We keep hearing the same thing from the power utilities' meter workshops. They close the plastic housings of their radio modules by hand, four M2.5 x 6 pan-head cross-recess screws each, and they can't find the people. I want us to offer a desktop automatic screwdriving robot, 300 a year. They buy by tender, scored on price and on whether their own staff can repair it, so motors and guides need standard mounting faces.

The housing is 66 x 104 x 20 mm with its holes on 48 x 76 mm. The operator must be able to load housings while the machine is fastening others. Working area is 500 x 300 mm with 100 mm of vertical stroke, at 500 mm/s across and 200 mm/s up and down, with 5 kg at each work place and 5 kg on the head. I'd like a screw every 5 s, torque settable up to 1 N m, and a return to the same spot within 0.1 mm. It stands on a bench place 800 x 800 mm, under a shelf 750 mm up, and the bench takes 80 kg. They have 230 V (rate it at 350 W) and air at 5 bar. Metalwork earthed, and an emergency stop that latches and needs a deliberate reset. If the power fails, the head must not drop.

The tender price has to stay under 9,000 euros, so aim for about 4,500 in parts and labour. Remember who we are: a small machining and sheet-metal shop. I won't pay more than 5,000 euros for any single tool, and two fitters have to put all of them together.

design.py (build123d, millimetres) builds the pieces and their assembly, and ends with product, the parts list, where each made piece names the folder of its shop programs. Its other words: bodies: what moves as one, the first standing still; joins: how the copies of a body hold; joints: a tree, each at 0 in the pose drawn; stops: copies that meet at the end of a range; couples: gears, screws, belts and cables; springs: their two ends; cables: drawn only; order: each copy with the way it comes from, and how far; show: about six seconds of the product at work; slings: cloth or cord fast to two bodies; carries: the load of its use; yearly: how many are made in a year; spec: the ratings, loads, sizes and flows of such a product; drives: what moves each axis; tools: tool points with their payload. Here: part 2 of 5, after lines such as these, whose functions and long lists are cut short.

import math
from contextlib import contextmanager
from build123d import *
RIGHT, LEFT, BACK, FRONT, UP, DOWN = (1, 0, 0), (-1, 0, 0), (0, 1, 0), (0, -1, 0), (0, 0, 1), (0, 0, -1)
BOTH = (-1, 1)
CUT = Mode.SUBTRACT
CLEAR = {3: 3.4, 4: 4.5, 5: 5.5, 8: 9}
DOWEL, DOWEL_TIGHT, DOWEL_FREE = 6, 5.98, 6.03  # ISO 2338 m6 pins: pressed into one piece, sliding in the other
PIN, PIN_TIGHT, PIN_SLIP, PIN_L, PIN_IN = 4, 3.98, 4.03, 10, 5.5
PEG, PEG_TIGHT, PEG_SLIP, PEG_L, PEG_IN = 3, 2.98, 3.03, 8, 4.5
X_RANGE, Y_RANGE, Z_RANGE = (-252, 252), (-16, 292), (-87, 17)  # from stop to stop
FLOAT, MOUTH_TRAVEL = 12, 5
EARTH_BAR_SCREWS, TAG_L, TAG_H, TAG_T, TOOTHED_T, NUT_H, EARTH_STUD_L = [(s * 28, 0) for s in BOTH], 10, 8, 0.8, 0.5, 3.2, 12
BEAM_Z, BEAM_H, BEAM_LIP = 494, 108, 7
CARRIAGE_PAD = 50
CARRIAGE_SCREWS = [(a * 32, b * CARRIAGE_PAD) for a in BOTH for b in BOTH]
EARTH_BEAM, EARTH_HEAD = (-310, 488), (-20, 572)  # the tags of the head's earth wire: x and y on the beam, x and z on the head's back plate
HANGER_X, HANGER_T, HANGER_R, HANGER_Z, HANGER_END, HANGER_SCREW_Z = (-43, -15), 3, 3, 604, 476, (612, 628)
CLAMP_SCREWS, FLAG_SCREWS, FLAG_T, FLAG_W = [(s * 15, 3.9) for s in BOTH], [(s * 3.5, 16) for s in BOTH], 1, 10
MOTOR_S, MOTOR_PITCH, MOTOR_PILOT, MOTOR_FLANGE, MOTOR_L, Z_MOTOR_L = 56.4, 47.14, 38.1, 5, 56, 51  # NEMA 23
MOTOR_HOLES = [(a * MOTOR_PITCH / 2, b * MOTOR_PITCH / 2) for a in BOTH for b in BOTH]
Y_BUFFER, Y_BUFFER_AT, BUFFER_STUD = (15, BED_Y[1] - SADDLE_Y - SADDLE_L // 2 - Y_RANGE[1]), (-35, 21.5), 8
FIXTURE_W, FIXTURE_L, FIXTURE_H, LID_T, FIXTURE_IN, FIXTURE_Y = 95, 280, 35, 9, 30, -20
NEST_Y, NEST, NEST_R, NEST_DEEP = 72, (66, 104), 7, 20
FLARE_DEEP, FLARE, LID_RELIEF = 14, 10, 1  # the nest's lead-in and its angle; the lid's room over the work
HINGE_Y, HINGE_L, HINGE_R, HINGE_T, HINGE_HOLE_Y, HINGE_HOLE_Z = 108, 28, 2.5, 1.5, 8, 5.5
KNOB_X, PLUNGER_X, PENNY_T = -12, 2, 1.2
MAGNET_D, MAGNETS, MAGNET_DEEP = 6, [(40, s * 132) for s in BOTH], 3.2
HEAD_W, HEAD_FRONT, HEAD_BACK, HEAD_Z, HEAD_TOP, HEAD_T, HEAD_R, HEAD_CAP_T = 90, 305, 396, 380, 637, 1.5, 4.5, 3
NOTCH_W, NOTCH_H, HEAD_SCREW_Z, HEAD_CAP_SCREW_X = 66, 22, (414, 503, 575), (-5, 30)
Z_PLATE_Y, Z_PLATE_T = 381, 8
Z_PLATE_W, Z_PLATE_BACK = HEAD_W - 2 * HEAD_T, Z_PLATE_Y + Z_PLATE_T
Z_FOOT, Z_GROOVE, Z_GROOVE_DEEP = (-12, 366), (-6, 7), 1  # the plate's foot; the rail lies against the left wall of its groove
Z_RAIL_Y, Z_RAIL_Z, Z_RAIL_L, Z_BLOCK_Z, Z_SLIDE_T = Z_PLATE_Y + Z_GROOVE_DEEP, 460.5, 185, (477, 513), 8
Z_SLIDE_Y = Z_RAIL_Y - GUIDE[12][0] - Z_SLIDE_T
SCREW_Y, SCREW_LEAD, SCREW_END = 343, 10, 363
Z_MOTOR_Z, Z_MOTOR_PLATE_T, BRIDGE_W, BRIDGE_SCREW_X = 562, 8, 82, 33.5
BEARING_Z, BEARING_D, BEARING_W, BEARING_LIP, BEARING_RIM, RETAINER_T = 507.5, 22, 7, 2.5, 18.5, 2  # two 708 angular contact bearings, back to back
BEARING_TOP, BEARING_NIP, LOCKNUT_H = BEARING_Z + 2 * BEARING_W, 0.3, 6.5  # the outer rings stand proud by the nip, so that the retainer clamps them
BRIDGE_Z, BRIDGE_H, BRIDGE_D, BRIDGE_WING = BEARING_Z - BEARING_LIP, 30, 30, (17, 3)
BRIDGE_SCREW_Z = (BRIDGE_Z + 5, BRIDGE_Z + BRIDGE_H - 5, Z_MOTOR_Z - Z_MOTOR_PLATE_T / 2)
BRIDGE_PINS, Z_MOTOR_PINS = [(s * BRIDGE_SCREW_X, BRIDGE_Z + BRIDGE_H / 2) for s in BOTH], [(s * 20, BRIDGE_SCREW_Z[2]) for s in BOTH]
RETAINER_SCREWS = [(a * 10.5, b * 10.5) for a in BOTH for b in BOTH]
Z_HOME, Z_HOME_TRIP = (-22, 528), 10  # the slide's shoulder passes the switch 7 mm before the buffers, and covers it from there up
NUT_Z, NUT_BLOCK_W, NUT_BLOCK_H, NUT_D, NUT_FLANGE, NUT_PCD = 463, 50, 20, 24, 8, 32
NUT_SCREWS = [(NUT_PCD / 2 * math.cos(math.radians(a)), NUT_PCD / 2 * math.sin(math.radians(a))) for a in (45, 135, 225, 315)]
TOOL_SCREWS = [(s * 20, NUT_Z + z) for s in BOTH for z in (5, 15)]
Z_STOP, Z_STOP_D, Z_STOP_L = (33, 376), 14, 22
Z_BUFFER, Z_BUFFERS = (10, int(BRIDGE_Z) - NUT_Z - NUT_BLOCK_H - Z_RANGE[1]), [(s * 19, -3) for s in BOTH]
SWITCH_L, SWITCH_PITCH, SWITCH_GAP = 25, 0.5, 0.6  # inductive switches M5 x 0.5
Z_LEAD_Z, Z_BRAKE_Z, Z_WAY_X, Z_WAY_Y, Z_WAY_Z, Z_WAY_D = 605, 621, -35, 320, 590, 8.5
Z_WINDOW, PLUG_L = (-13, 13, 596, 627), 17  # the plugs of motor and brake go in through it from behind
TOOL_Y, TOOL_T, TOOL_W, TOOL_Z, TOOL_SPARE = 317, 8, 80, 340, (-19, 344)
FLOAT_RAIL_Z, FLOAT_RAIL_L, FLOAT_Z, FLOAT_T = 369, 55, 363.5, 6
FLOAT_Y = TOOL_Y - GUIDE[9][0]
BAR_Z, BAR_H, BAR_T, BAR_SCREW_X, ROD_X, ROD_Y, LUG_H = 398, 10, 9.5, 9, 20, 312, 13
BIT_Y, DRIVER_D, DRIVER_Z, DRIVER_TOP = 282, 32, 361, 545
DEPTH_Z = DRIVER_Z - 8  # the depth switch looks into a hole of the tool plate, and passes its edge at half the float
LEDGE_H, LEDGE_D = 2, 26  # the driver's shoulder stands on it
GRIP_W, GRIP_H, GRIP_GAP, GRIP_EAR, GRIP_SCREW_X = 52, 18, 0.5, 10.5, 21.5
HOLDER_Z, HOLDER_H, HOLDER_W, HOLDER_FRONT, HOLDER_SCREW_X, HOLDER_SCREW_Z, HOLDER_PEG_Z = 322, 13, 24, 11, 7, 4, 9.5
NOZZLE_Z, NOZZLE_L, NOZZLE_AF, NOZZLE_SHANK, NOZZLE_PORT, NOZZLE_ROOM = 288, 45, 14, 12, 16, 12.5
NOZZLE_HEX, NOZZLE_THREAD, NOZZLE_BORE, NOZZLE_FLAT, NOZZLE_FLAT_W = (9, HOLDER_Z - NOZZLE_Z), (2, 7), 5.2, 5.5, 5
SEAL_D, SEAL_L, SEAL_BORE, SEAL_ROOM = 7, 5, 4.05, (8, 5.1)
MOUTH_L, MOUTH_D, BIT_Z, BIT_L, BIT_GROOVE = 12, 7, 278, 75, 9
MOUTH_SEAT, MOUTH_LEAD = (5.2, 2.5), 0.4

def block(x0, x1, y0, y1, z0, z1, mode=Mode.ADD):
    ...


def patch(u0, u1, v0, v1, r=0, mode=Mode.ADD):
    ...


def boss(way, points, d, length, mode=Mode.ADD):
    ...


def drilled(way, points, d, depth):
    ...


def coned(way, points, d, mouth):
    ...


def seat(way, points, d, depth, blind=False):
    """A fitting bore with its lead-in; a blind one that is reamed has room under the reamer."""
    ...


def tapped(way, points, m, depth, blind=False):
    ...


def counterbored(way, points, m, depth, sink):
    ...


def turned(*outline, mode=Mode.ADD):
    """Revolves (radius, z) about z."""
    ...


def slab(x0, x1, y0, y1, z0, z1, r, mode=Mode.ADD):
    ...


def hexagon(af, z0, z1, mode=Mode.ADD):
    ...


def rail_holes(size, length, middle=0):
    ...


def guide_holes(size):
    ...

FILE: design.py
def make_fixture_lid():
    with BuildPart() as lid:
        with BuildSketch():
            RectangleRounded(FIXTURE_W, FIXTURE_L, 2)
            with Locations(*[(0, a * NEST_Y + b * 31) for a in BOTH for b in BOTH]):
                RectangleRounded(65, 35, 6, mode=CUT)  # the nozzle reaches the work through these
        extrude(amount=LID_T)
        with BuildSketch():  # only the presser pins touch the work
            with Locations((0, -NEST_Y), (0, NEST_Y)):
                RectangleRounded(NEST[0] + 4, NEST[1] + 4, NEST_R + 2)
        extrude(amount=LID_RELIEF, mode=CUT)
        tapped(UP, [(x, s * NEST_Y) for x in (KNOB_X, PLUNGER_X) for s in BOTH], 4, LID_T)
        drilled(UP, MAGNETS, MAGNET_D + 0.1, MAGNET_DEEP)
        tapped(RIGHT, [(-FIXTURE_W / 2, a * HINGE_Y + b * HINGE_HOLE_Y, HINGE_HOLE_Z) for a in BOTH for b in BOTH], 3, 8.5, blind=True)
    return lid.part


# Head


def make_z_back_plate():
    """y runs from its front face. The rail's groove and the pins of bearing block and motor plate put rail, screw and motor in line."""
    w, t = Z_PLATE_W / 2, Z_PLATE_T
    with BuildPart() as plate:
        with BuildSketch(Plane.XZ):
            patch(-w, w, Z_FOOT[1], HEAD_TOP)
            patch(-2 * w, Z_FOOT[0], Z_FOOT[1] - w, HEAD_Z, 6.5, CUT)
            patch(*Z_WINDOW, 4.5, CUT)
        extrude(amount=-t)
        block(*Z_GROOVE, 0, Z_GROOVE_DEEP, Z_FOOT[1], Z_WINDOW[2], CUT)
        tapped(BACK, [(0, 0, z) for z in rail_holes(12, Z_RAIL_L, Z_RAIL_Z)], 3, t)
        counterbored(BACK, [(x, 0, BEAM_Z + z) for x, z in CARRIAGE_SCREWS], 4, t, 4.4)
        seat(FRONT, [(s * 18, t, BEAM_Z + s * CARRIAGE_PAD) for s in BOTH], DOWEL_FREE, t)
        counterbored(FRONT, [(s * BRIDGE_SCREW_X, t, z) for s in BOTH for z in BRIDGE_SCREW_Z], 4, t, 4.4)
        seat(BACK, [(x, 0, z) for x, z in BRIDGE_PINS + Z_MOTOR_PINS], PIN_TIGHT, t)
        tapped(BACK, [(sum(HANGER_X) / 2, 0, z) for z in HANGER_SCREW_Z], 4, t)
        tapped(BACK, [(EARTH_HEAD[0], 0, EARTH_HEAD[1])], 4, t)
        tapped(BACK, [(Z_STOP[0], 0, Z_STOP[1])], 8, t)
        drilled(BACK, [(x, 0, BEAM_Z + z) for x, z in CLAMP_SCREWS], 6.5, t)  # the X belt's clamp is undone through these, with the head in place
        drilled(BACK, [(Z_WAY_X, 0, Z_WAY_Z)], Z_WAY_D, t)
        for s in BOTH:
            tapped((-s, 0, 0), [(s * w, t / 2, z) for z in HEAD_SCREW_Z], 3, 6, blind=True)
        tapped(DOWN, [(x, t / 2, HEAD_TOP) for x in HEAD_CAP_SCREW_X], 3, 6.5, blind=True)
    return plate.part


def make_z_motor_plate():
    back, t = Z_PLATE_Y - SCREW_Y, Z_MOTOR_PLATE_T
    with BuildPart() as plate:
        slab(-BRIDGE_W / 2, BRIDGE_W / 2, -30, back, -t, 0, 1)
        seat(DOWN, [(0, 0)], MOTOR_PILOT + 0.1, t)
        tapped(DOWN, MOTOR_HOLES, 4, t)
        drilled(DOWN, [(Z_WAY_X, Z_WAY_Y - SCREW_Y)], Z_WAY_D, t)
        seat(FRONT, [(x, back, z - Z_MOTOR_Z) for x, z in Z_MOTOR_PINS], PIN_SLIP, PIN_IN, blind=True)
        tapped(FRONT, [(s * BRIDGE_SCREW_X, back, -t / 2) for s in BOTH], 4, 10, blind=True)
    return plate.part


def make_bearing_block():
    """A bridge: the Z slide passes between its legs, which stand 30 high on four screws and two pins."""
    back, top, w, (wing_x, wing_y) = Z_PLATE_Y - SCREW_Y, 2 * BEARING_W - BEARING_NIP, BRIDGE_W / 2, BRIDGE_WING
    with BuildPart() as bridge:
        with BuildSketch(Plane.XY.offset(-BEARING_LIP)):
            patch(-w, w, -BRIDGE_D / 2, back, 1)
            patch(-NUT_BLOCK_W / 2 - 2, NUT_BLOCK_W / 2 + 2, BRIDGE_D / 2, back + 10, 5.5, CUT)
        extrude(amount=BRIDGE_H)
        block(-w, w, -back, wing_y, top, BRIDGE_H, CUT)
        block(-wing_x, wing_x, -back, back, top, BRIDGE_H, CUT)
        seat(DOWN, [(0, 0, top)], BEARING_D, top)  # H7
        drilled(DOWN, [(0, 0)], BEARING_RIM, BEARING_LIP)
        tapped(DOWN, [(x, y, top) for x, y in RETAINER_SCREWS], 3, 7.5, blind=True)
        tapped(UP, [(x, y, -BEARING_LIP) for x, y in Z_BUFFERS], 4, BUFFER_STUD + 2, blind=True)
        tapped(BACK, [(Z_HOME[0], wing_y, Z_HOME[1] - BEARING_Z)], 5, BRIDGE_D / 2)
        tapped(FRONT, [(s * BRIDGE_SCREW_X, back, z - BEARING_Z) for s in BOTH for z in BRIDGE_SCREW_Z[:2]], 4, 10, blind=True)
        seat(FRONT, [(x, back, z - BEARING_Z) for x, z in BRIDGE_PINS], PIN_SLIP, PIN_IN, blind=True)
    return bridge.part


def make_bearing_retainer():
    with BuildPart() as retainer:
        slab(-15, 15, -15, 15, 0, RETAINER_T, 3)
        drilled(UP, [(0, 0)], BEARING_RIM, RETAINER_T)
        drilled(UP, RETAINER_SCREWS, CLEAR[3], RETAINER_T)
    return retainer.part


def z_block_screws():
    return [(x, middle + z) for middle in Z_BLOCK_Z for z, x in guide_holes(12)]


def make_z_slide():
    ear = Z_STOP[1] + Z_STOP_D / 2 - Z_RANGE[0]  # lands on the stop sleeve
    with BuildPart() as slide:
        with BuildSketch(Plane.XZ) as outline:
            patch(-NUT_BLOCK_W / 2, NUT_BLOCK_W / 2, Z_BLOCK_Z[0] - 19, Z_BLOCK_Z[1] + 19)
            patch(0, Z_STOP[0] + 5, ear, NUT_Z + NUT_BLOCK_H - 1)
            fillet(outline.vertices().filter_by(lambda v: abs(v.X - NUT_BLOCK_W / 2) < 0.01), 4.5)
            patch(-NUT_BLOCK_W, Z_HOME[0] + 7, Z_HOME[1] - Z_HOME_TRIP, HEAD_TOP, 4.5, CUT)  # the shoulder that the home switch sees
        extrude(amount=-Z_SLIDE_T)
        counterbored(BACK, [(x, 0, z) for x, z in z_block_screws()], 3, Z_SLIDE_T, Z_SLIDE_T - 3)
        tapped(BACK, [(x, 0, z) for x, z in TOOL_SCREWS], 4, Z_SLIDE_T)
    return slide.part


def make_nut_block():
    front, back = TOOL_Y + TOOL_T - SCREW_Y, Z_SLIDE_Y - SCREW_Y
    with BuildPart() as housing:
        slab(-NUT_BLOCK_W / 2, NUT_BLOCK_W / 2, front, back, 0, NUT_BLOCK_H, 1)
        seat(UP, [(0, 0)], NUT_D + 0.1, NUT_BLOCK_H)
        tapped(UP, NUT_SCREWS, 4, 10, blind=True)
        drilled(BACK, [(x, front, z - NUT_Z) for x, z in TOOL_SCREWS], CLEAR[4], back - front)
    return housing.part


def make_tool_plate():
    with BuildPart() as plate:
        with BuildSketch(Plane.XZ):
            patch(-TOOL_W / 2, TOOL_W / 2, TOOL_Z, NUT_Z + NUT_BLOCK_H, 2)
        extrude(amount=-TOOL_T)
        drilled(BACK, [(x, 0, z) for x, z in TOOL_SCREWS] + [(s * BAR_SCREW_X, 0, BAR_Z + BAR_H / 2) for s in BOTH], CLEAR[4], TOOL_T)
        drilled(BACK, [(x, 0, BEAM_Z + z) for x, z in CARRIAGE_SCREWS if z < 0], 9, TOOL_T)  # a key reaches the carriage's screws through these
        tapped(BACK, [(0, 0, z) for z in rail_holes(9, FLOAT_RAIL_L, FLOAT_RAIL_Z)], 3, TOOL_T)
        drilled(BACK, [(ROD_X, 0, DEPTH_Z)], FLOAT, TOOL_T)
        tapped(BACK, [(TOOL_SPARE[0], 0, TOOL_SPARE[1])], 4, TOOL_T)
    return plate.part


def make_spring_bar():
    with BuildPart() as bar:
        slab(-27, 27, -BAR_T, 0, 0, BAR_H, 1)
        drilled(UP, [(-ROD_X, ROD_Y - TOOL_Y)], 5.3, BAR_H)
        tapped(UP, [(ROD_X, ROD_Y - TOOL_Y)], 3, BAR_H)
        coned(UP, [(ROD_X, ROD_Y - TOOL_Y)], 3, 3.8)
        tapped(FRONT, [(s * BAR_SCREW_X, 0, BAR_H / 2) for s in BOTH], 4, BAR_T)
    return bar.part


def holder_holes(z, y):
    """The pair of screws or of pins between tongue and nozzle holder, at the height z of the piece that is drilled."""
    return [(s * HOLDER_SCREW_X, y, z) for s in BOTH]


def make_float_slide():
    """The rear half of the driver's clamp with its ledge, a lug for the spring, one for the stop post and the depth switch, and a tongue for the nozzle."""
    back, w, foot = FLOAT_Y - BIT_Y, GRIP_W / 2, HOLDER_Z - DRIVER_Z
    with BuildPart() as slide:
        with BuildSketch(Plane.XZ.offset(-back)) as outline:
            patch(-w, w, -LUG_H, GRIP_H)
            patch(-HOLDER_W / 2, HOLDER_W / 2, foot, 0)
            fillet(outline.vertices().filter_by(lambda v: abs(v.Y + LUG_H) < 0.01 and abs(v.X) < w - 1), 5.5)
        extrude(amount=FLOAT_T)
        block(-w, w, GRIP_GAP, back, -LEDGE_H, GRIP_H)
        for s in BOTH:
            block(s * 14, s * w, back, TOOL_Y - BIT_Y - SWITCH_GAP, -LUG_H, 0)
        drilled(UP, [(0, 0)], DRIVER_D, GRIP_H)
        drilled(DOWN, [(0, 0)], LEDGE_D, LEDGE_H)
        counterbored(BACK, [(x, 0, FLOAT_Z - DRIVER_Z + z) for z, x in guide_holes(9)], 3, back, back - 3.5)
        tapped(BACK, [(s * GRIP_SCREW_X, GRIP_GAP, GRIP_H / 2) for s in BOTH], 4, 11, blind=True)
        drilled(FRONT, holder_holes(foot + HOLDER_SCREW_Z, back), CLEAR[3], FLOAT_T)
        drilled(FRONT, holder_holes(foot + HOLDER_PEG_Z, back), PEG_SLIP, FLOAT_T)
        tapped(DOWN, [(-ROD_X, ROD_Y - BIT_Y)], 4, LUG_H)
        tapped(BACK, [(ROD_X, back - FLOAT_T, DEPTH_Z - DRIVER_Z)], 5, SWITCH_L)
    return slide.part


def make_clamp_cap():
    with BuildPart() as cap:
        with BuildSketch() as outline:
            Circle(DRIVER_D / 2 + 3.5)
            patch(-GRIP_W / 2, GRIP_W / 2, -GRIP_EAR, 0)
            patch(-GRIP_W, GRIP_W, -GRIP_GAP, GRIP_W, mode=CUT)
            fillet(outline.vertices().filter_by(lambda v: abs(v.Y + GRIP_EAR) < 0.01 and abs(v.X) < 20), 3.2)
            Circle(DRIVER_D / 2, mode=CUT)
        extrude(amount=GRIP_H)
        drilled(FRONT, [(s * GRIP_SCREW_X, 0, GRIP_H / 2) for s in BOTH], CLEAR[4], GRIP_EAR)
    return cap.part


def make_nozzle_holder():
    """The nozzle goes in from below, up to its hexagon; the roof of the seat keeps the seal bush in."""
    back = FLOAT_Y - FLOAT_T - BIT_Y
    with BuildPart() as holder:
        block(-HOLDER_W / 2, HOLDER_W / 2, -HOLDER_FRONT, back, 0, HOLDER_H)
        fillet(holder.edges().filter_by(Axis.Z).group_by(Axis.Y)[0], 6)
        seat(UP, [(0, 0)], NOZZLE_SHANK, NOZZLE_L - NOZZLE_HEX[1] + 0.1)  # H7
        drilled(UP, [(0, 0)], NOZZLE_BORE, HOLDER_H)
        tapped(BACK, [(0, -HOLDER_FRONT, HOLDER_SCREW_Z)], 4, 8)
        tapped(FRONT, holder_holes(HOLDER_SCREW_Z, back), 3, 7.5, blind=True)
        seat(FRONT, holder_holes(HOLDER_PEG_Z, back), PEG_TIGHT, PEG_IN + 0.5, blind=True)
    return holder.part


def guide_rod_outline():
    top = BAR_Z + BAR_H - DRIVER_Z
    return [(1.5, -7.5), (2, -7), (2, -1.5), (1.5, -1.5), (1.5, 0), (2.5, 0), (2.5, top - 3), (1.5, top - 3), (1.5, top - 1.5), (2, top - 1.5), (2, top + 6.5), (1.5, top + 7)]


def make_guide_rod():
    outline = guide_rod_outline()
    with BuildPart() as rod:
        turned((0, outline[0][1]), *outline, (0, outline[-1][1]))
    return rod.part


def make_nozzle_body():
    """From hexagon bar, with M12 x 1 at the foot and a flat for the set screw. The bit runs clear of it; the seal bush lies in the pocket at the top."""
    shank, (t0, t1), (h0, h1) = NOZZLE_SHANK / 2 - 0.02, NOZZLE_THREAD, NOZZLE_HEX
    with BuildPart() as body:
        turned((0, 0), (5.25, 0), (5.25, t0), (6, t0 + 0.75), (6, t1), (5.25, t1), (5.25, h0), (shank, h0), (shank, NOZZLE_L - 0.5), (shank - 0.5, NOZZLE_L), (0, NOZZLE_L))
        hexagon(NOZZLE_AF, h0, h1)
        drilled(UP, [(0, 0)], 8, NOZZLE_ROOM)
        drilled(UP, [(0, 0)], NOZZLE_BORE, NOZZLE_L)
        drilled(DOWN, [(0, 0, NOZZLE_L)], *SEAL_ROOM)
        block(-NOZZLE_AF, -NOZZLE_FLAT, -shank, shank, *[h1 + HOLDER_SCREW_Z + s * NOZZLE_FLAT_W / 2 for s in BOTH], CUT)
        tapped(BACK, [(0, -NOZZLE_AF / 2, NOZZLE_PORT)], 5, NOZZLE_AF)
    return body.part


def make_seal_bush():
    """It centres itself on the bit, with 0.5 mm of room all round; the vacuum draws its face onto the pocket's floor."""
    return plain_ring(SEAL_BORE, SEAL_D, SEAL_L)


def make_nozzle_nut():
    with BuildPart() as nut:
        turned((MOUTH_D / 2, -2), (6.5, -2), (7.5, -1), (7.5, NOZZLE_THREAD[1]), (6, NOZZLE_THREAD[1]), (6, 1.6), (5.5, 1.6), (5.5, 0), (MOUTH_D / 2, 0))
    return nut.part


def make_mouthpiece():
    """Its mouth takes the head of an ISO 7045 M2.5 screw; it lands on the work and gives way while the bit drives on."""
    r, top, head, deep = MOUTH_D / 2 - 0.03, NOZZLE_ROOM - MOUTH_TRAVEL, MOUTH_SEAT[0] / 2, MOUTH_SEAT[1] - MOUTH_L
    with BuildPart() as mouth:
        turned((head, -MOUTH_L), (r - 0.1, -MOUTH_L), (r, 0.1 - MOUTH_L), (r, 0), (3.96, 0), (3.96, 2), (3.15, 2), (3.15, top), (2.25, top), (2.25, deep), (head, deep))
        coned(UP, [(0, 0, -MOUTH_L)], 2 * head, 2 * (head + MOUTH_LEAD))
    return mouth.part


FLOAT_SPRING = dict(wire=1, outer=8, active_coils=18, free_length=45, fitted_length=BAR_Z - DRIVER_Z)  # 13 N at rest, 33 N at the end of the float
MOUTH_SPRING = dict(wire=0.6, outer=7.7, active_coils=5, free_length=17, fitted_length=NOZZLE_ROOM - 2)  # 4.1 N at rest, against 3 N that the vacuum pulls; 7.3 N pushed in


def coil(wire, outer, fitted_length, **_):
    with BuildPart() as spring:
        boss(UP, [(0, 0)], outer, fitted_length)
        drilled(UP, [(0, 0)], outer - 2 * wire, fitted_length)
    return spring.part


def make_float_spring():
    return coil(**FLOAT_SPRING)


def make_mouthpiece_spring():
    return coil(**MOUTH_SPRING)


def make_head_cover():
    """y runs from its front face, z from its lower edge."""
    w, depth = HEAD_W / 2, HEAD_BACK - HEAD_FRONT
    with BuildPart() as cover:
        with BuildSketch():
            patch(-w, w, 0, depth + 20, HEAD_R + HEAD_T)
            patch(HEAD_T - w, w - HEAD_T, HEAD_T, depth + 40, HEAD_R, CUT)
            patch(-HEAD_W, HEAD_W, depth, depth + 40, mode=CUT)
        extrude(amount=HEAD_TOP - HEAD_Z)
        with BuildSketch(Plane.XZ):
            RectangleRounded(NOTCH_W, 2 * NOTCH_H, 2)
        extrude(amount=-HEAD_T, mode=CUT)
        drilled(RIGHT, [(-w, Z_PLATE_Y + Z_PLATE_T / 2 - HEAD_FRONT, z - HEAD_Z) for z in HEAD_SCREW_Z], CLEAR[3], HEAD_W)
    return cover.part


def make_head_cap():
    with BuildPart() as cap:
        block(-HEAD_W / 2, HEAD_W / 2, 0, Z_PLATE_BACK - HEAD_FRONT - 0.3, 0, HEAD_CAP_T)
        fillet(cap.edges().filter_by(Axis.Z).group_by(Axis.Y)[0], HEAD_R + HEAD_T)
        drilled(UP, [(x, Z_PLATE_Y + Z_PLATE_T / 2 - HEAD_FRONT) for x in HEAD_CAP_SCREW_X], CLEAR[3], HEAD_CAP_T)
    return cap.part


# Bought: panel push button 19 mm, momentary, flush, 5 A
PANEL_PUSH_BUTTON_BARREL = 19  # barrel thread, major diameter
PANEL_PUSH_BUTTON_HEAD = 22  # head diameter
PANEL_PUSH_BUTTON_HEAD_H = 2  # head height
PANEL_PUSH_BUTTON_BUTTON = 14.5  # button diameter
PANEL_PUSH_BUTTON_RAISE = 0.3  # how far the button stands above the head
PANEL_PUSH_BUTTON_TRAVEL = 2.5  # button travel
PANEL_PUSH_BUTTON_THREAD_L = 16  # threaded length behind the panel's front
PANEL_PUSH_BUTTON_DEPTH = 30  # depth behind the panel's front, without the tabs
PANEL_PUSH_BUTTON_TABS = [[-4.75, 0], [0, 0], [4.75, 0]]  # tabs' places, x and y
PANEL_PUSH_BUTTON_TAB_L = 7  # tab length
PANEL_PUSH_BUTTON_NUT = 22  # nut across flats
PANEL_PUSH_BUTTON_PANEL = 2  # panel thickness for which the nut is drawn
PANEL_PUSH_BUTTON_RING = []  # diameter of the light ring, on lit sizes


def make_panel_push_button_body():
    with BuildPart() as body:
        with Locations((0, 0, PANEL_PUSH_BUTTON_HEAD_H / 2)):
            Cylinder(PANEL_PUSH_BUTTON_HEAD / 2, PANEL_PUSH_BUTTON_HEAD_H)
        chamfer(body.edges().sort_by(Axis.Z)[-1], 0.8)
        with Locations((0, 0, -PANEL_PUSH_BUTTON_THREAD_L / 2)):
            Cylinder(PANEL_PUSH_BUTTON_BARREL / 2, PANEL_PUSH_BUTTON_THREAD_L)
        with Locations((0, 0, -PANEL_PUSH_BUTTON_DEPTH / 2)):
            Cylinder(PANEL_PUSH_BUTTON_BARREL / 2 - 1, PANEL_PUSH_BUTTON_DEPTH)  # plastic switch block
        with Locations(*[(x, y, -PANEL_PUSH_BUTTON_DEPTH - PANEL_PUSH_BUTTON_TAB_L / 2) for x, y in PANEL_PUSH_BUTTON_TABS]):
            Box(0.5, 2.2 if PANEL_PUSH_BUTTON_BARREL < 14 else 2.8, PANEL_PUSH_BUTTON_TAB_L)
        with Locations(*[Location((x, y, -PANEL_PUSH_BUTTON_DEPTH - PANEL_PUSH_BUTTON_TAB_L + 2), (0, 90, 0)) for x, y in PANEL_PUSH_BUTTON_TABS]):
            Cylinder(0.6, 1, mode=Mode.SUBTRACT)
        for ring in PANEL_PUSH_BUTTON_RING:  # light ring round the button
            with Locations((0, 0, PANEL_PUSH_BUTTON_HEAD_H)):
                Cylinder(ring / 2, 0.5, mode=Mode.SUBTRACT)
        with Locations((0, 0, PANEL_PUSH_BUTTON_HEAD_H - 2.6 - PANEL_PUSH_BUTTON_TRAVEL)):
            Cylinder(PANEL_PUSH_BUTTON_BUTTON / 2 + 0.1, 9, align=(Align.CENTER, Align.CENTER, Align.MIN), mode=Mode.SUBTRACT)
    return body.part


def make_panel_push_button_button():
    with BuildPart() as button:
        with Locations((0, 0, PANEL_PUSH_BUTTON_HEAD_H - 2.5)):
            Cylinder(PANEL_PUSH_BUTTON_BUTTON / 2, 2.5 + PANEL_PUSH_BUTTON_RAISE, align=(Align.CENTER, Align.CENTER, Align.MIN))
        fillet(button.edges().sort_by(Axis.Z)[-1], 0.25)
    return button.part


def make_panel_push_button_nut():
    with BuildPart() as nut:
        with BuildSketch(Plane.XY.offset(-PANEL_PUSH_BUTTON_PANEL)):
            RegularPolygon(PANEL_PUSH_BUTTON_NUT / 2, 6, major_radius=False)
            Circle(PANEL_PUSH_BUTTON_BARREL / 2 + 0.04, mode=Mode.SUBTRACT)
        extrude(amount=-3)
    return nut.part


# Bought: emergency stop button 22 mm, 30 mm head, twist release, 2 NC
EMERGENCY_STOP_D = 22  # threaded body in the hole
EMERGENCY_STOP_COLLAR = 29.5  # collar diameter
EMERGENCY_STOP_COLLAR_H = 11  # collar height
EMERGENCY_STOP_HEAD = 30  # mushroom head diameter
EMERGENCY_STOP_HEAD_H = 19  # head height
EMERGENCY_STOP_RISE = 39  # head's top above the panel, without a key
EMERGENCY_STOP_TRAVEL = 5  # travel to the latch
EMERGENCY_STOP_KEY_D = 0  # lock barrel in the head, 0 for twist release
EMERGENCY_STOP_PANEL = 2  # panel thickness that it is drawn for
EMERGENCY_STOP_MAX_PANEL = 5  # thickest panel
EMERGENCY_STOP_NUT = 29  # fixing ring diameter
EMERGENCY_STOP_NUT_H = 6  # fixing ring height
EMERGENCY_STOP_DEEP = 47  # depth behind the panel's front, without solder tabs
EMERGENCY_STOP_BLOCK_W = 10  # width of one contact block
EMERGENCY_STOP_BLOCK_L = 38  # length of the contact blocks
EMERGENCY_STOP_BLOCKS = 2  # contact blocks side by side
EMERGENCY_STOP_SCREW = 5.5  # head of a terminal screw, turned from behind (0: solder tabs)
EMERGENCY_STOP_TERM_W = 0  # solder tab's width (0: screw terminals)
EMERGENCY_STOP_TERM_T = 0  # solder tab's thickness
EMERGENCY_STOP_TERM_L = 0  # solder tab's length


def make_emergency_stop_body():
    with BuildPart() as body:
        Cylinder(EMERGENCY_STOP_COLLAR / 2, EMERGENCY_STOP_COLLAR_H, align=(Align.CENTER, Align.CENTER, Align.MIN))
        fillet(body.edges().group_by(Axis.Z)[-1], 1.2)
        Cylinder(EMERGENCY_STOP_D / 2, EMERGENCY_STOP_MAX_PANEL + EMERGENCY_STOP_NUT_H + 2, rotation=(180, 0, 0), align=(Align.CENTER, Align.CENTER, Align.MIN))
        with Locations((0, 0, EMERGENCY_STOP_COLLAR_H)):
            Cylinder(0.41 * EMERGENCY_STOP_D + 0.15, 2 * EMERGENCY_STOP_TRAVEL + 2, mode=Mode.SUBTRACT)  # the head's stem slides here
    return body.part


def make_emergency_stop_head():
    with BuildPart() as head:
        with Locations((0, 0, EMERGENCY_STOP_RISE - EMERGENCY_STOP_HEAD_H / 2)):
            Cylinder(EMERGENCY_STOP_HEAD / 2, EMERGENCY_STOP_HEAD_H)
        fillet(head.edges().group_by(Axis.Z)[-1], 0.5 * EMERGENCY_STOP_HEAD_H)
        fillet(head.edges().group_by(Axis.Z)[0], 1.5)
        with Locations((0, 0, EMERGENCY_STOP_COLLAR_H - 0.8)):
            Cylinder(0.41 * EMERGENCY_STOP_D, EMERGENCY_STOP_RISE - EMERGENCY_STOP_COLLAR_H - 2, align=(Align.CENTER, Align.CENTER, Align.MIN))
        if EMERGENCY_STOP_KEY_D:
            with Locations((0, 0, EMERGENCY_STOP_RISE - 1)):
                Cylinder(EMERGENCY_STOP_KEY_D / 2, 5, align=(Align.CENTER, Align.CENTER, Align.MIN))
            with Locations((0, 0, EMERGENCY_STOP_RISE + 4)):
                Box(2, 0.55 * EMERGENCY_STOP_KEY_D, 6, mode=Mode.SUBTRACT)  # keyway
        else:
            with BuildSketch(Plane.XY.offset(EMERGENCY_STOP_RISE)):  # arrows that show the way to turn
                for a in (0, 120, 240):
                    SlotArc(CenterArc((0, 0), 0.19 * EMERGENCY_STOP_HEAD, a, 60), 0.035 * EMERGENCY_STOP_HEAD)
                    with Locations(Location((0.19 * EMERGENCY_STOP_HEAD * math.cos(math.radians(a)), 0.19 * EMERGENCY_STOP_HEAD * math.sin(math.radians(a)), 0), (0, 0, a + 30))):
                        RegularPolygon(0.07 * EMERGENCY_STOP_HEAD, 3)
            extrude(amount=-0.7, mode=Mode.SUBTRACT)
    return head.part


def make_emergency_stop_nut():
    with BuildPart() as nut:
        with Locations((0, 0, -EMERGENCY_STOP_PANEL - EMERGENCY_STOP_NUT_H / 2)):
            Cylinder(EMERGENCY_STOP_NUT / 2, EMERGENCY_STOP_NUT_H)
            with PolarLocations(EMERGENCY_STOP_NUT / 2, 12):
                Cylinder(0.05 * EMERGENCY_STOP_NUT, EMERGENCY_STOP_NUT_H, mode=Mode.SUBTRACT)
            Cylinder(EMERGENCY_STOP_D / 2, EMERGENCY_STOP_NUT_H, mode=Mode.SUBTRACT)
    return nut.part


def make_emergency_stop_contacts():
    top = -EMERGENCY_STOP_MAX_PANEL - EMERGENCY_STOP_NUT_H - 2
    with BuildPart() as contacts:
        with Locations((0, 0, top - 3)):
            Box(EMERGENCY_STOP_COLLAR, EMERGENCY_STOP_COLLAR, 6)  # coupling on the body's end
        fillet(contacts.edges().filter_by(Axis.Z), 2)
        with Locations((0, 0, (top - 6 - EMERGENCY_STOP_DEEP) / 2)):
            with GridLocations(EMERGENCY_STOP_BLOCK_W, 0, EMERGENCY_STOP_BLOCKS, 1):
                Box(EMERGENCY_STOP_BLOCK_W - 0.3, EMERGENCY_STOP_BLOCK_L, EMERGENCY_STOP_DEEP + top - 6)
        if EMERGENCY_STOP_SCREW:
            with GridLocations(EMERGENCY_STOP_BLOCK_W, EMERGENCY_STOP_BLOCK_L, EMERGENCY_STOP_BLOCKS, 2):
                with Locations((0, 0, 8 - EMERGENCY_STOP_DEEP)):
                    Box(4.5, 12, 4.5, mode=Mode.SUBTRACT)  # the wire goes in at the block's end
            with GridLocations(EMERGENCY_STOP_BLOCK_W, EMERGENCY_STOP_BLOCK_L - 10, EMERGENCY_STOP_BLOCKS, 2):
                with Locations((0, 0, -EMERGENCY_STOP_DEEP)):
                    Cylinder(EMERGENCY_STOP_SCREW / 2 + 0.5, 6, mode=Mode.SUBTRACT)
                with Locations((0, 0, 2.2 - EMERGENCY_STOP_DEEP)):
                    Cylinder(EMERGENCY_STOP_SCREW / 2, 2.4)  # terminal screw, sunk
                with Locations((0, 0, 1 - EMERGENCY_STOP_DEEP)):
                    Box(EMERGENCY_STOP_SCREW, 1, 1.6, mode=Mode.SUBTRACT)
        else:
            with Locations((0, 0, -EMERGENCY_STOP_DEEP - EMERGENCY_STOP_TERM_L / 2)):
                with GridLocations(EMERGENCY_STOP_BLOCK_W, EMERGENCY_STOP_BLOCK_L - 1.6 * EMERGENCY_STOP_TERM_W, EMERGENCY_STOP_BLOCKS, 2):
                    Box(EMERGENCY_STOP_TERM_W, EMERGENCY_STOP_TERM_T, EMERGENCY_STOP_TERM_L)
    return contacts.part


# Bought: lit rocker switch 32 x 25, cut-out 30.2 x 22.2, 2-pole, 16 A, 230 V
LIT_ROCKER_SWITCH_L = 32  # rim length, in front of the panel
LIT_ROCKER_SWITCH_W = 25  # rim width
LIT_ROCKER_SWITCH_RIM = 2.2  # rim thickness
LIT_ROCKER_SWITCH_CUT_L = 30.2  # cut-out length
LIT_ROCKER_SWITCH_CUT_W = 22.2  # cut-out width
LIT_ROCKER_SWITCH_PANEL_MIN = 0.8  # thinnest panel
LIT_ROCKER_SWITCH_PANEL_MAX = 3  # thickest panel
LIT_ROCKER_SWITCH_DEPTH = 17  # body depth behind the panel's front, without the tabs
LIT_ROCKER_SWITCH_TILT = 8  # tilt of the rocker to either side
LIT_ROCKER_SWITCH_TAB_W = 6.3  # width of the push-on tabs
LIT_ROCKER_SWITCH_TAB_L = 9  # length of the tabs
LIT_ROCKER_SWITCH_TABS = [[0, -5.5], [0, 5.5], [10, -5.5], [10, 5.5]]  # tabs' places, x and y


def make_lit_rocker_switch_housing():
    with BuildPart() as housing:
        with Locations((0, 0, LIT_ROCKER_SWITCH_RIM / 2)):
            Box(LIT_ROCKER_SWITCH_L, LIT_ROCKER_SWITCH_W, LIT_ROCKER_SWITCH_RIM)
        fillet(housing.edges().filter_by(Axis.Z), 1)
        chamfer(housing.faces().sort_by(Axis.Z)[-1].edges(), 0.5)
        with Locations((0, 0, -LIT_ROCKER_SWITCH_DEPTH / 2)):
            Box(LIT_ROCKER_SWITCH_CUT_L - 0.3, LIT_ROCKER_SWITCH_CUT_W - 0.3, LIT_ROCKER_SWITCH_DEPTH)
        with BuildSketch(Plane.XZ):  # snap wedges at both ends; their slopes take every panel thickness
            end = LIT_ROCKER_SWITCH_CUT_L / 2
            Polygon((end - 0.2, -LIT_ROCKER_SWITCH_PANEL_MIN), (end + 0.1, -LIT_ROCKER_SWITCH_PANEL_MIN), (end + 0.6, -LIT_ROCKER_SWITCH_PANEL_MAX), (end - 0.2, -LIT_ROCKER_SWITCH_DEPTH * 0.65), align=None)
            mirror(about=Plane.YZ)
        extrude(amount=LIT_ROCKER_SWITCH_CUT_W * 0.22, both=True)
        with Locations((0, 0, -2.5 - LIT_ROCKER_SWITCH_L / 10)):  # well for the rocker
            Box(LIT_ROCKER_SWITCH_CUT_L - 2.3, LIT_ROCKER_SWITCH_CUT_W - 1.7, LIT_ROCKER_SWITCH_L, align=(Align.CENTER, Align.CENTER, Align.MIN), mode=Mode.SUBTRACT)
        with Locations(Location((0, 0, LIT_ROCKER_SWITCH_RIM / 2), (90, 0, 0))):
            Cylinder(0.65, LIT_ROCKER_SWITCH_CUT_W - 0.8, mode=Mode.SUBTRACT)  # the rocker's pivots snap in here
        with Locations(*[(x, y, -LIT_ROCKER_SWITCH_DEPTH - LIT_ROCKER_SWITCH_TAB_L / 2) for x, y in LIT_ROCKER_SWITCH_TABS]):
            Box(0.8, LIT_ROCKER_SWITCH_TAB_W, LIT_ROCKER_SWITCH_TAB_L)
        with Locations(*[Location((x, y, -LIT_ROCKER_SWITCH_DEPTH - LIT_ROCKER_SWITCH_TAB_L * 0.6), (0, 90, 0)) for x, y in LIT_ROCKER_SWITCH_TABS]):
            Cylinder(LIT_ROCKER_SWITCH_TAB_W / 7, 2, mode=Mode.SUBTRACT)
    return housing.part


def make_lit_rocker_switch_rocker():
    r, slope = LIT_ROCKER_SWITCH_CUT_L / 2 - 1.3, math.tan(math.radians(LIT_ROCKER_SWITCH_TILT))
    top = LIT_ROCKER_SWITCH_RIM / 2 + 0.3  # height of the V's bottom above the pivot
    with BuildPart() as level:
        with BuildSketch(Plane.XZ):
            Circle(r)
            Polygon((0, top), (r, top + r * slope), (r, -2), (-r, -2), (-r, top + r * slope), align=None, mode=Mode.INTERSECT)
        extrude(amount=LIT_ROCKER_SWITCH_CUT_W / 2 - 1, both=True)
        with Locations(Location((0, 0, 0), (90, 0, 0))):
            Cylinder(0.6, LIT_ROCKER_SWITCH_CUT_W - 0.9)
        with BuildSketch(Plane(Location((0.55 * r, 0, top + 0.55 * r * slope), (0, -LIT_ROCKER_SWITCH_TILT, 0)))):
            Rectangle(r * 0.4, 0.6)  # I: on
        extrude(amount=-0.2, mode=Mode.SUBTRACT)
        with BuildSketch(Plane(Location((-0.55 * r, 0, top + 0.55 * r * slope), (0, LIT_ROCKER_SWITCH_TILT, 0)))):
            Circle(r * 0.2)  # O: off
            Circle(r * 0.2 - 0.5, mode=Mode.SUBTRACT)
        extrude(amount=-0.2, mode=Mode.SUBTRACT)
    with BuildPart() as rocker:
        with Locations(Location((0, 0, LIT_ROCKER_SWITCH_RIM / 2), (0, -LIT_ROCKER_SWITCH_TILT, 0))):
            add(level.part)
    return rocker.part


# Bought: IEC appliance inlet C14, 10 A, with fuse, snap-in, 1.5 mm panel
IEC_INLET_W = 31  # overall width
IEC_INLET_H = 36  # overall height
IEC_INLET_CORE = 31  # width of the flange without its screw lugs
IEC_INLET_T = 3  # flange thickness
IEC_INLET_CUT_W = 27.5  # cut-out width
IEC_INLET_CUT_H = 32  # cut-out height
IEC_INLET_CUT_R = 2  # largest corner radius of the cut-out
IEC_INLET_SCREWS = []  # screws from the middle, along x; none if it snaps in
IEC_INLET_SCREW = 3.4  # screw hole, countersunk for M3
IEC_INLET_CLIPS = [-1, 1]  # sides with a snap, -1 and 1; none if it is screwed
IEC_INLET_PANEL = 1.5  # panel thickness (snap-in: exact, screwed: the most)
IEC_INLET_INLET_Y = 5  # middle of the inlet above the middle of the cut-out
IEC_INLET_FUSE_Y = [-10.2]  # middle of the fuse drawer; none without a fuse
IEC_INLET_BEHIND = 24  # depth of the body behind the panel's outside
IEC_INLET_TAB = 6.3  # tab width, 0.8 thick
IEC_INLET_TAB_L = 8  # tab length

def make_iec_inlet_inlet():
    floor = IEC_INLET_T - 16.5  # the pins stand on it
    with BuildPart() as inlet:
        with BuildSketch():
            RectangleRounded(IEC_INLET_CORE, IEC_INLET_H, 2)
            for x in IEC_INLET_SCREWS:
                with Locations((x, 0)):
                    Circle(IEC_INLET_W / 2 - abs(x))
            make_hull()
        extrude(amount=IEC_INLET_T)
        with BuildSketch():
            RectangleRounded(IEC_INLET_CUT_W - 0.4, IEC_INLET_CUT_H - 0.4, IEC_INLET_CUT_R + 0.3)
        extrude(amount=-IEC_INLET_BEHIND)
        with BuildSketch(Plane.XY.offset(IEC_INLET_T)):
            with Locations((0, IEC_INLET_INLET_Y)):
                Polygon((-12.3, -8.3), (12.3, -8.3), (12.3, 3.3), (7.3, 8.3), (-7.3, 8.3), (-12.3, 3.3), align=None)
        extrude(amount=-16.5, mode=Mode.SUBTRACT)
        with Locations((-7, IEC_INLET_INLET_Y - 2, floor - 0.5), (7, IEC_INLET_INLET_Y - 2, floor - 0.5), (0, IEC_INLET_INLET_Y + 2, floor - 0.5)):
            Box(2, 4, 15.5, align=(Align.CENTER, Align.CENTER, Align.MIN))
        with Locations((-7, IEC_INLET_INLET_Y - 2, -IEC_INLET_BEHIND), (7, IEC_INLET_INLET_Y - 2, -IEC_INLET_BEHIND), (0, IEC_INLET_INLET_Y + 2, -IEC_INLET_BEHIND)):
            Box(0.8, IEC_INLET_TAB, 2 * IEC_INLET_TAB_L)
        for x in IEC_INLET_SCREWS:
            with Locations((x, 0, IEC_INLET_T)):
                CounterSinkHole(IEC_INLET_SCREW / 2, 3.2)
        for side in IEC_INLET_CLIPS:  # snaps that spring out behind the panel
            with BuildSketch(Plane.XZ):
                Polygon((side * (IEC_INLET_CUT_W / 2 - 0.5), -IEC_INLET_PANEL - 0.1), (side * (IEC_INLET_CUT_W / 2 + 1), -IEC_INLET_PANEL - 0.1), (side * (IEC_INLET_CUT_W / 2 - 0.5), -IEC_INLET_PANEL - 7), align=None)
            extrude(amount=4, both=True)
        for y in IEC_INLET_FUSE_Y:
            with BuildSketch(Plane.XY.offset(IEC_INLET_T)):
                with Locations((0, y)):
                    Rectangle(24, 8)
                    Rectangle(23, 7, mode=Mode.SUBTRACT)
                with Locations((0, y + 3)):
                    Rectangle(7, 2)  # notch to pull the drawer out
            extrude(amount=-1.5, mode=Mode.SUBTRACT)
    return inlet.part


# Bought: axial fan 80 x 80 x 25, 24 V, 64 m3/h
FAN_S = 80  # side of the square frame
FAN_T = 25  # depth of the frame
FAN_P = 71.5  # pitch of the four screw holes
FAN_HOLE = 4.3  # screw hole
FAN_FL = 4  # thickness of each of the two flanges
FAN_BORE = 76.4  # air duct's inner diameter
FAN_HUB = 35  # rotor hub's diameter
FAN_BLADES = 7  # blades
FAN_ARMS = 4  # struts that hold the motor
FAN_ARM = 3  # depth of the struts
FAN_WIRE = 1.4  # lead's outer diameter


def make_fan_frame():
    with BuildPart() as frame:
        with BuildSketch(Plane.XY, Plane.XY.offset(FAN_T - FAN_FL)):
            RectangleRounded(FAN_S, FAN_S, (FAN_S - FAN_P) * 0.42)
        extrude(amount=FAN_FL)
        with Locations((0, 0, FAN_T / 2)):
            Cylinder(FAN_S / 2 - 0.2, FAN_T)
            Cylinder(FAN_BORE / 2, FAN_T, mode=Mode.SUBTRACT)
        with Locations((0, 0, FAN_ARM / 2)):
            Cylinder(FAN_HUB / 2, FAN_ARM)  # motor's base, with the circuit board inside
        reach = (FAN_BORE + 1 - FAN_HUB) / 2 + 1
        for k in range(FAN_ARMS):
            with Locations(Location((0, 0, 0), (0, 0, 360 / FAN_ARMS * k - 90)) * Location((FAN_HUB / 2 - 1 + reach / 2, 0, FAN_ARM / 2))):
                Box(reach, 2 * FAN_WIRE + 1.4, FAN_ARM)
        with Locations(*[(x, y, FAN_T / 2) for x in (-FAN_P / 2, FAN_P / 2) for y in (-FAN_P / 2, FAN_P / 2)]):
            Cylinder(FAN_HOLE / 2, FAN_T, mode=Mode.SUBTRACT)
        with Locations((0, -FAN_HUB / 2 + 1 - FAN_S / 2, FAN_WIRE / 2)):
            Box(2 * FAN_WIRE + 0.1, FAN_S, FAN_WIRE + 0.1, mode=Mode.SUBTRACT)  # the leads' channel, out through the flange
    return frame.part


def make_fan_rotor():
    low, high = FAN_ARM + 0.4, FAN_T - 0.5
    tall, tip = high - low - 0.8, FAN_BORE / 2 - 0.012 * FAN_S - 0.1
    with BuildPart() as blade:
        for r, lean in ((FAN_HUB / 2 - 0.6, 48), (tip + 2, 28)):
            c, s = math.cos(math.radians(lean)), math.sin(math.radians(lean))
            half = tall / s / 2 * 0.94
            with BuildSketch(Plane((r, 0, (low + high) / 2), (0, c, s), (1, 0, 0))):
                with BuildLine():
                    ThreePointArc((-half, 0), (0, half * 0.14 + 0.5 + FAN_S / 150), (half, 0))
                    ThreePointArc((half, 0), (0, half * 0.14), (-half, 0))
                make_face()
        loft()
        with Locations((0, 0, (low + high) / 2)):
            Cylinder(tip, high - low, mode=Mode.INTERSECT)
    with BuildPart() as rotor:
        with Locations((0, 0, (low + high) / 2)):
            Cylinder(FAN_HUB / 2, high - low)
        fillet(rotor.edges().group_by(Axis.Z)[-1], FAN_HUB * 0.04)
        for k in range(FAN_BLADES):
            add(blade.part.rotate(Axis.Z, 360 / FAN_BLADES * k))
    return rotor.part


def make_fan_leads():
    start, end = -FAN_HUB / 2 + 0.9, -FAN_S / 2 - 12
    with BuildPart() as leads:
        with Locations(*[Location((x, (start + end) / 2, FAN_WIRE / 2), (90, 0, 0)) for x in (-FAN_WIRE / 2, FAN_WIRE / 2)]):
            Cylinder(FAN_WIRE / 2 - 0.02, start - end)
    return leads.part


# Bought: GX aviation connector, 16 mm panel socket, 4 pins, 125 V, 5 A
CIRCULAR_GX_RING = 4  # pins on the circle
CIRCULAR_GX_MID = 0  # pins in the middle, 0 or 1
CIRCULAR_GX_PC = 7.6  # pins' circle
CIRCULAR_GX_PIND = 1.5  # pin diameter
CIRCULAR_GX_THREAD = 16  # thread, pitch 1 mm
CIRCULAR_GX_FRONT = 11.5  # from the panel's back to the front end
CIRCULAR_GX_FLANGE = 19  # flange diameter
CIRCULAR_GX_FT = 2.5  # flange thickness
CIRCULAR_GX_REAR = 16  # diameter behind the flange
CIRCULAR_GX_BACK = 7.5  # from the panel's back to the insert's end
CIRCULAR_GX_CUP = 4.5  # length of the solder cups
CIRCULAR_GX_L = 23.5  # length overall
CIRCULAR_GX_INSIDE = 13.2  # bore for the plug
CIRCULAR_GX_NUT = 18  # nut across flats
CIRCULAR_GX_NUTT = 2  # nut thickness


def make_circular_gx_shell():
    with BuildPart() as shell:
        with BuildSketch(Plane.XY.offset(-CIRCULAR_GX_BACK)):
            Circle(CIRCULAR_GX_REAR / 2)
        extrude(amount=CIRCULAR_GX_BACK)
        with BuildSketch(Plane.XY.offset(-CIRCULAR_GX_FT)):
            Circle(CIRCULAR_GX_FLANGE / 2)
        extrude(amount=CIRCULAR_GX_FT)
        with BuildSketch():
            Circle(CIRCULAR_GX_THREAD / 2)
        extrude(amount=CIRCULAR_GX_FRONT)
        chamfer(shell.faces().sort_by(Axis.Z)[-1].edges(), 0.4)
        Cylinder(CIRCULAR_GX_INSIDE / 2, 3 * CIRCULAR_GX_L, mode=Mode.SUBTRACT)
        with Locations((0, CIRCULAR_GX_INSIDE / 2, 0)):  # the slot for the plug's key
            Box(2.2, 1.2, CIRCULAR_GX_FRONT + 1, align=(Align.CENTER, Align.CENTER, Align.MIN), mode=Mode.SUBTRACT)
    return shell.part


def make_circular_gx_insert():
    with BuildPart() as insert:
        with Locations((0, 0, -CIRCULAR_GX_BACK)):
            Cylinder(CIRCULAR_GX_INSIDE / 2 - 0.03, CIRCULAR_GX_BACK + 1, align=(Align.CENTER, Align.CENTER, Align.MIN))
        with PolarLocations(CIRCULAR_GX_PC / 2, CIRCULAR_GX_RING, start_angle=90 + 180 / CIRCULAR_GX_RING):
            Cylinder(CIRCULAR_GX_PIND / 2 + 0.03, 3 * CIRCULAR_GX_L, mode=Mode.SUBTRACT)
        if CIRCULAR_GX_MID:
            Cylinder(CIRCULAR_GX_PIND / 2 + 0.03, 3 * CIRCULAR_GX_L, mode=Mode.SUBTRACT)
    return insert.part


def make_circular_gx_pins():
    with BuildPart() as pins:
        with BuildSketch(Plane.XY.offset(-CIRCULAR_GX_BACK - CIRCULAR_GX_CUP)) as ends:
            with PolarLocations(CIRCULAR_GX_PC / 2, CIRCULAR_GX_RING, start_angle=90 + 180 / CIRCULAR_GX_RING):
                Circle(CIRCULAR_GX_PIND / 2)
            if CIRCULAR_GX_MID:
                Circle(CIRCULAR_GX_PIND / 2)
        extrude(amount=CIRCULAR_GX_L - 2)
        chamfer(pins.faces().group_by(Axis.Z)[-1].edges(), 0.2 * CIRCULAR_GX_PIND)
        with BuildSketch(Plane.XY.offset(-CIRCULAR_GX_BACK - CIRCULAR_GX_CUP)):  # hollow ends for the solder
            with PolarLocations(CIRCULAR_GX_PC / 2, CIRCULAR_GX_RING, start_angle=90 + 180 / CIRCULAR_GX_RING):
                Circle(0.32 * CIRCULAR_GX_PIND)
            if CIRCULAR_GX_MID:
                Circle(0.32 * CIRCULAR_GX_PIND)
        extrude(amount=CIRCULAR_GX_CUP - 0.5, mode=Mode.SUBTRACT)
    return pins.part


def make_circular_gx_nut():
    with BuildPart() as nut:
        with BuildSketch(Plane.XY.offset(2)):
            RegularPolygon(CIRCULAR_GX_NUT / 2, 6, major_radius=False)
            Circle(CIRCULAR_GX_THREAD / 2 + 0.04, mode=Mode.SUBTRACT)
        extrude(amount=CIRCULAR_GX_NUTT)
    return nut.part


# Bought: push-in elbow M5, 4 mm tube, swivelling, 10 bar
PUSH_IN_ELBOW_TUBE = 4  # tube outside diameter
PUSH_IN_ELBOW_D = 5  # thread diameter, major
PUSH_IN_ELBOW_PITCH = 0.8  # thread pitch
PUSH_IN_ELBOW_LT = 4  # thread length
PUSH_IN_ELBOW_HEX = 8  # width across flats
PUSH_IN_ELBOW_HEX_H = 4  # height of the hexagon
PUSH_IN_ELBOW_BODY = 10.5  # body diameter
PUSH_IN_ELBOW_AXIS_H = 12.0  # height of the tube's axis over the seat
PUSH_IN_ELBOW_REACH = 18.5  # from the thread's axis to the collar's end
PUSH_IN_ELBOW_COLLAR = 2.2  # height of the release collar over the body
PUSH_IN_ELBOW_INSERT = 15  # depth that the tube goes in, from the collar's end
PUSH_IN_ELBOW_ORIFICE = 2.5  # narrowest bore


def make_push_in_elbow_stud():
    with BuildPart() as stud:
        with BuildSketch():
            RegularPolygon(PUSH_IN_ELBOW_HEX / 2, 6, major_radius=False)
        extrude(amount=PUSH_IN_ELBOW_HEX_H)
        Cylinder(PUSH_IN_ELBOW_D / 2, PUSH_IN_ELBOW_LT, align=(Align.CENTER, Align.CENTER, Align.MAX))
        chamfer(stud.faces().sort_by(Axis.Z)[0].edges(), PUSH_IN_ELBOW_PITCH * 0.6)
        Cylinder(PUSH_IN_ELBOW_ORIFICE / 2 + 1, PUSH_IN_ELBOW_HEX_H + 4, align=(Align.CENTER, Align.CENTER, Align.MIN))  # the body swivels on this
        Cylinder(PUSH_IN_ELBOW_ORIFICE / 2, 80, mode=Mode.SUBTRACT)
    return stud.part


def make_push_in_elbow_body():
    up, out = (Align.CENTER, Align.CENTER, Align.MIN), (0, 90, 0)
    with BuildPart() as body:
        with Locations((0, 0, PUSH_IN_ELBOW_HEX_H + 0.1)):
            Cylinder(PUSH_IN_ELBOW_BODY / 2, PUSH_IN_ELBOW_AXIS_H - PUSH_IN_ELBOW_HEX_H - 0.1, align=up)
        with Locations(Location((0, 0, PUSH_IN_ELBOW_AXIS_H), out)):
            Cylinder(PUSH_IN_ELBOW_BODY / 2, PUSH_IN_ELBOW_REACH - PUSH_IN_ELBOW_COLLAR, align=up)
            Sphere(PUSH_IN_ELBOW_BODY / 2)
        chamfer(body.faces().sort_by(Axis.X)[-1].edges(), 0.6)
        with Locations((0, 0, PUSH_IN_ELBOW_HEX_H)):
            Cylinder(PUSH_IN_ELBOW_ORIFICE / 2 + 1, 4.1, align=up, mode=Mode.SUBTRACT)
            Cylinder(PUSH_IN_ELBOW_ORIFICE / 2, PUSH_IN_ELBOW_AXIS_H - PUSH_IN_ELBOW_HEX_H, align=up, mode=Mode.SUBTRACT)
        with Locations(Location((0, 0, PUSH_IN_ELBOW_AXIS_H), out)):
            Cylinder(PUSH_IN_ELBOW_ORIFICE / 2, PUSH_IN_ELBOW_REACH, align=up, mode=Mode.SUBTRACT)
        with Locations(Location((PUSH_IN_ELBOW_REACH - PUSH_IN_ELBOW_INSERT, 0, PUSH_IN_ELBOW_AXIS_H), out)):
            Cylinder(PUSH_IN_ELBOW_TUBE / 2 + 0.1, PUSH_IN_ELBOW_INSERT, align=up, mode=Mode.SUBTRACT)  # the tube stops here
        with Locations(Location((PUSH_IN_ELBOW_REACH - PUSH_IN_ELBOW_COLLAR - 6, 0, PUSH_IN_ELBOW_AXIS_H), out)):
            Cylinder(PUSH_IN_ELBOW_TUBE / 2 + 1, 6, align=up, mode=Mode.SUBTRACT)  # room for the collar's sleeve
    return body.part


def make_push_in_elbow_collar():
    up, out, x = (Align.CENTER, Align.CENTER, Align.MIN), (0, 90, 0), PUSH_IN_ELBOW_REACH - PUSH_IN_ELBOW_COLLAR
    with BuildPart() as collar:
        with Locations(Location((x - 4.5, 0, PUSH_IN_ELBOW_AXIS_H), out)):
            Cylinder(PUSH_IN_ELBOW_TUBE / 2 + 0.95, 4.5 + PUSH_IN_ELBOW_COLLAR, align=up)
        with Locations(Location((x + 1.1, 0, PUSH_IN_ELBOW_AXIS_H), out)):
            Cylinder(PUSH_IN_ELBOW_TUBE / 2 + 2, PUSH_IN_ELBOW_COLLAR - 1.1, align=up)
        chamfer(collar.faces().sort_by(Axis.X)[-1].edges(), 0.3)
        with Locations(Location((x, 0, PUSH_IN_ELBOW_AXIS_H), out)):
            Cylinder(PUSH_IN_ELBOW_TUBE / 2 + 0.1, 20, mode=Mode.SUBTRACT)
    return collar.part


# Bought: timing pulley HTD 3M, 24 teeth, 9 mm belt, bore 8
TIMING_PULLEY_TEETH = 24  # teeth
TIMING_PULLEY_OD = 22.16  # diameter over the teeth
TIMING_PULLEY_DEPTH = 1.28  # groove depth
TIMING_PULLEY_TOP = 2  # groove width at the mouth
TIMING_PULLEY_BOT = 1.84  # groove width at the bottom
TIMING_PULLEY_ROUND = 0.88  # groove corner radius
TIMING_PULLEY_FACE = 10.3  # width between the flanges
TIMING_PULLEY_FD = 26  # flange diameter
TIMING_PULLEY_FT = 1.2  # flange thickness
TIMING_PULLEY_HUB = 16  # hub diameter
TIMING_PULLEY_HUBL = 7.5  # hub length
TIMING_PULLEY_L = 20.2  # length overall
TIMING_PULLEY_BORE = 8  # bore, H8
TIMING_PULLEY_KEYW = 0  # keyway width, 0 if none
TIMING_PULLEY_KEYH = 0  # keyway depth in the hub, 0 if none
TIMING_PULLEY_SCREW = 4  # set screw thread


def make_timing_pulley_pulley():
    with BuildSketch() as groove:
        Polygon((0.3, TIMING_PULLEY_TOP / 2), (-TIMING_PULLEY_DEPTH, TIMING_PULLEY_BOT / 2), (-TIMING_PULLEY_DEPTH, -TIMING_PULLEY_BOT / 2), (0.3, -TIMING_PULLEY_TOP / 2), align=None)
        fillet(groove.vertices().sort_by(Axis.X)[:2], TIMING_PULLEY_ROUND)
    with BuildPart() as pulley:
        with Locations((0, 0, TIMING_PULLEY_HUBL)):
            Cylinder(TIMING_PULLEY_OD / 2 - TIMING_PULLEY_DEPTH - 0.4, TIMING_PULLEY_L - TIMING_PULLEY_HUBL, align=(Align.CENTER, Align.CENTER, Align.MIN))
        with Locations((0, 0, TIMING_PULLEY_HUBL), (0, 0, TIMING_PULLEY_L - TIMING_PULLEY_FT)):
            Cylinder(TIMING_PULLEY_FD / 2, TIMING_PULLEY_FT, align=(Align.CENTER, Align.CENTER, Align.MIN))
        Cylinder(TIMING_PULLEY_HUB / 2, TIMING_PULLEY_HUBL, align=(Align.CENTER, Align.CENTER, Align.MIN))
        Cylinder(TIMING_PULLEY_BORE / 2, 3 * TIMING_PULLEY_L, mode=Mode.SUBTRACT)
        if TIMING_PULLEY_KEYW:
            with Locations((TIMING_PULLEY_BORE / 4 + TIMING_PULLEY_KEYH / 2, 0, 0)):
                Box(TIMING_PULLEY_BORE / 2 + TIMING_PULLEY_KEYH, TIMING_PULLEY_KEYW, 3 * TIMING_PULLEY_L, mode=Mode.SUBTRACT)
        for turn in (0, 90):  # threaded holes for the set screws
            with Locations(Location((0, 0, TIMING_PULLEY_HUBL / 2), (0, 0, turn)) * Location((0, 0, 0), (0, 90, 0))):
                Cylinder(TIMING_PULLEY_SCREW / 2 + 0.03, TIMING_PULLEY_HUB, align=(Align.CENTER, Align.CENTER, Align.MIN), mode=Mode.SUBTRACT)
        with BuildSketch(Plane.XY.offset(TIMING_PULLEY_HUBL + TIMING_PULLEY_FT)):
            Circle(TIMING_PULLEY_OD / 2)
            Circle(TIMING_PULLEY_OD / 2 - TIMING_PULLEY_DEPTH - 0.4, mode=Mode.SUBTRACT)
            with PolarLocations(TIMING_PULLEY_OD / 2, TIMING_PULLEY_TEETH):
                add(groove.sketch, mode=Mode.SUBTRACT)
        extrude(amount=TIMING_PULLEY_FACE)
    return pulley.part


# Bought: male-female hexagon standoff M3 x 25 + 6, the float's upper stop

POST_M = 3  # both threads, major diameter
POST_PITCH = 0.5  # thread pitch
POST_L = 25  # length of the hexagon, the height that it gives
POST_STUD = 6  # stud length
POST_AF = 5.5  # width across flats
POST_DEPTH = 6  # female thread depth


def make_post_standoff():
    up, down = (Align.CENTER, Align.CENTER, Align.MIN), (Align.CENTER, Align.CENTER, Align.MAX)
    with BuildPart() as standoff:
        Cylinder(0.59 * POST_AF, POST_L, align=up)
        chamfer(standoff.edges().filter_by(GeomType.CIRCLE), 0.08 * POST_AF)  # turned ends, which cut the hexagon's corners
        with BuildSketch():
            RegularPolygon(POST_AF / 2, 6, major_radius=False, rotation=30)
        extrude(amount=POST_L, mode=Mode.INTERSECT)
        with Locations((0, 0, POST_L)):
            Cylinder(POST_M / 2, POST_DEPTH, align=down, mode=Mode.SUBTRACT)  # female thread, at its major diameter
        Cylinder(POST_M / 2 - 0.65 * POST_PITCH, 1.5 * POST_PITCH, align=down)  # undercut
        with Locations((0, 0, -1.5 * POST_PITCH)):
            Cylinder(POST_M / 2, POST_STUD - 1.5 * POST_PITCH, align=down)  # stud
        chamfer(standoff.edges().group_by(Axis.Z)[0], 0.6 * POST_PITCH)
    return standoff.part


# Bought: fasteners

KEY = {3: 2.5, 4: 3, 5: 4, 8: 6}


def make_cap_screw(m, length):
    head = {3: 5.5, 4: 7, 5: 8.5, 8: 13}[m] / 2
    with BuildPart() as screw:
        turned((0, -length), (0.38 * m, -length), (m / 2, 0.12 * m - length), (m / 2, 0), (head, 0), (head, 0.9 * m), (0.9 * head, m), (0, m))
        hexagon(KEY[m], 0.45 * m, m, CUT)
    return screw.part


def make_button_screw(m, length):
    head, high = 0.95 * m, 0.55 * m
    with BuildPart() as screw:
        turned((0, -length), (0.38 * m, -length), (m / 2, 0.12 * m - length), (m / 2, 0), (head, 0), (head, 0.15 * high), (0.91 * head, 0.4 * high), (0.41 * head, high), (0, high))
        hexagon(0.6 * m, 0.3 * high, high, CUT)
    return screw.part


def make_countersunk_screw(m, length):
    with BuildPart() as screw:
        turned((0, -length), (0.4 * m, -length), (m / 2, 0.1 * m - length), (m / 2, -0.62 * m), (1.12 * m, 0), (0, 0))
        hexagon(0.6 * m, -0.44 * m, 0, CUT)
    return screw.part


def make_set_screw(m, length):
    with BuildPart() as screw:
        turned((0, -length), (0.38 * m, -length), (m / 2, 0.12 * m - length), (m / 2, 0), (0, 0))
        hexagon(m / 2, -1.9, 0, CUT)
    return screw.part


def make_nut():
    with BuildPart() as nut:
        hexagon(7, 0, NUT_H)
        drilled(UP, [(0, 0)], 4, NUT_H)
    return nut.part
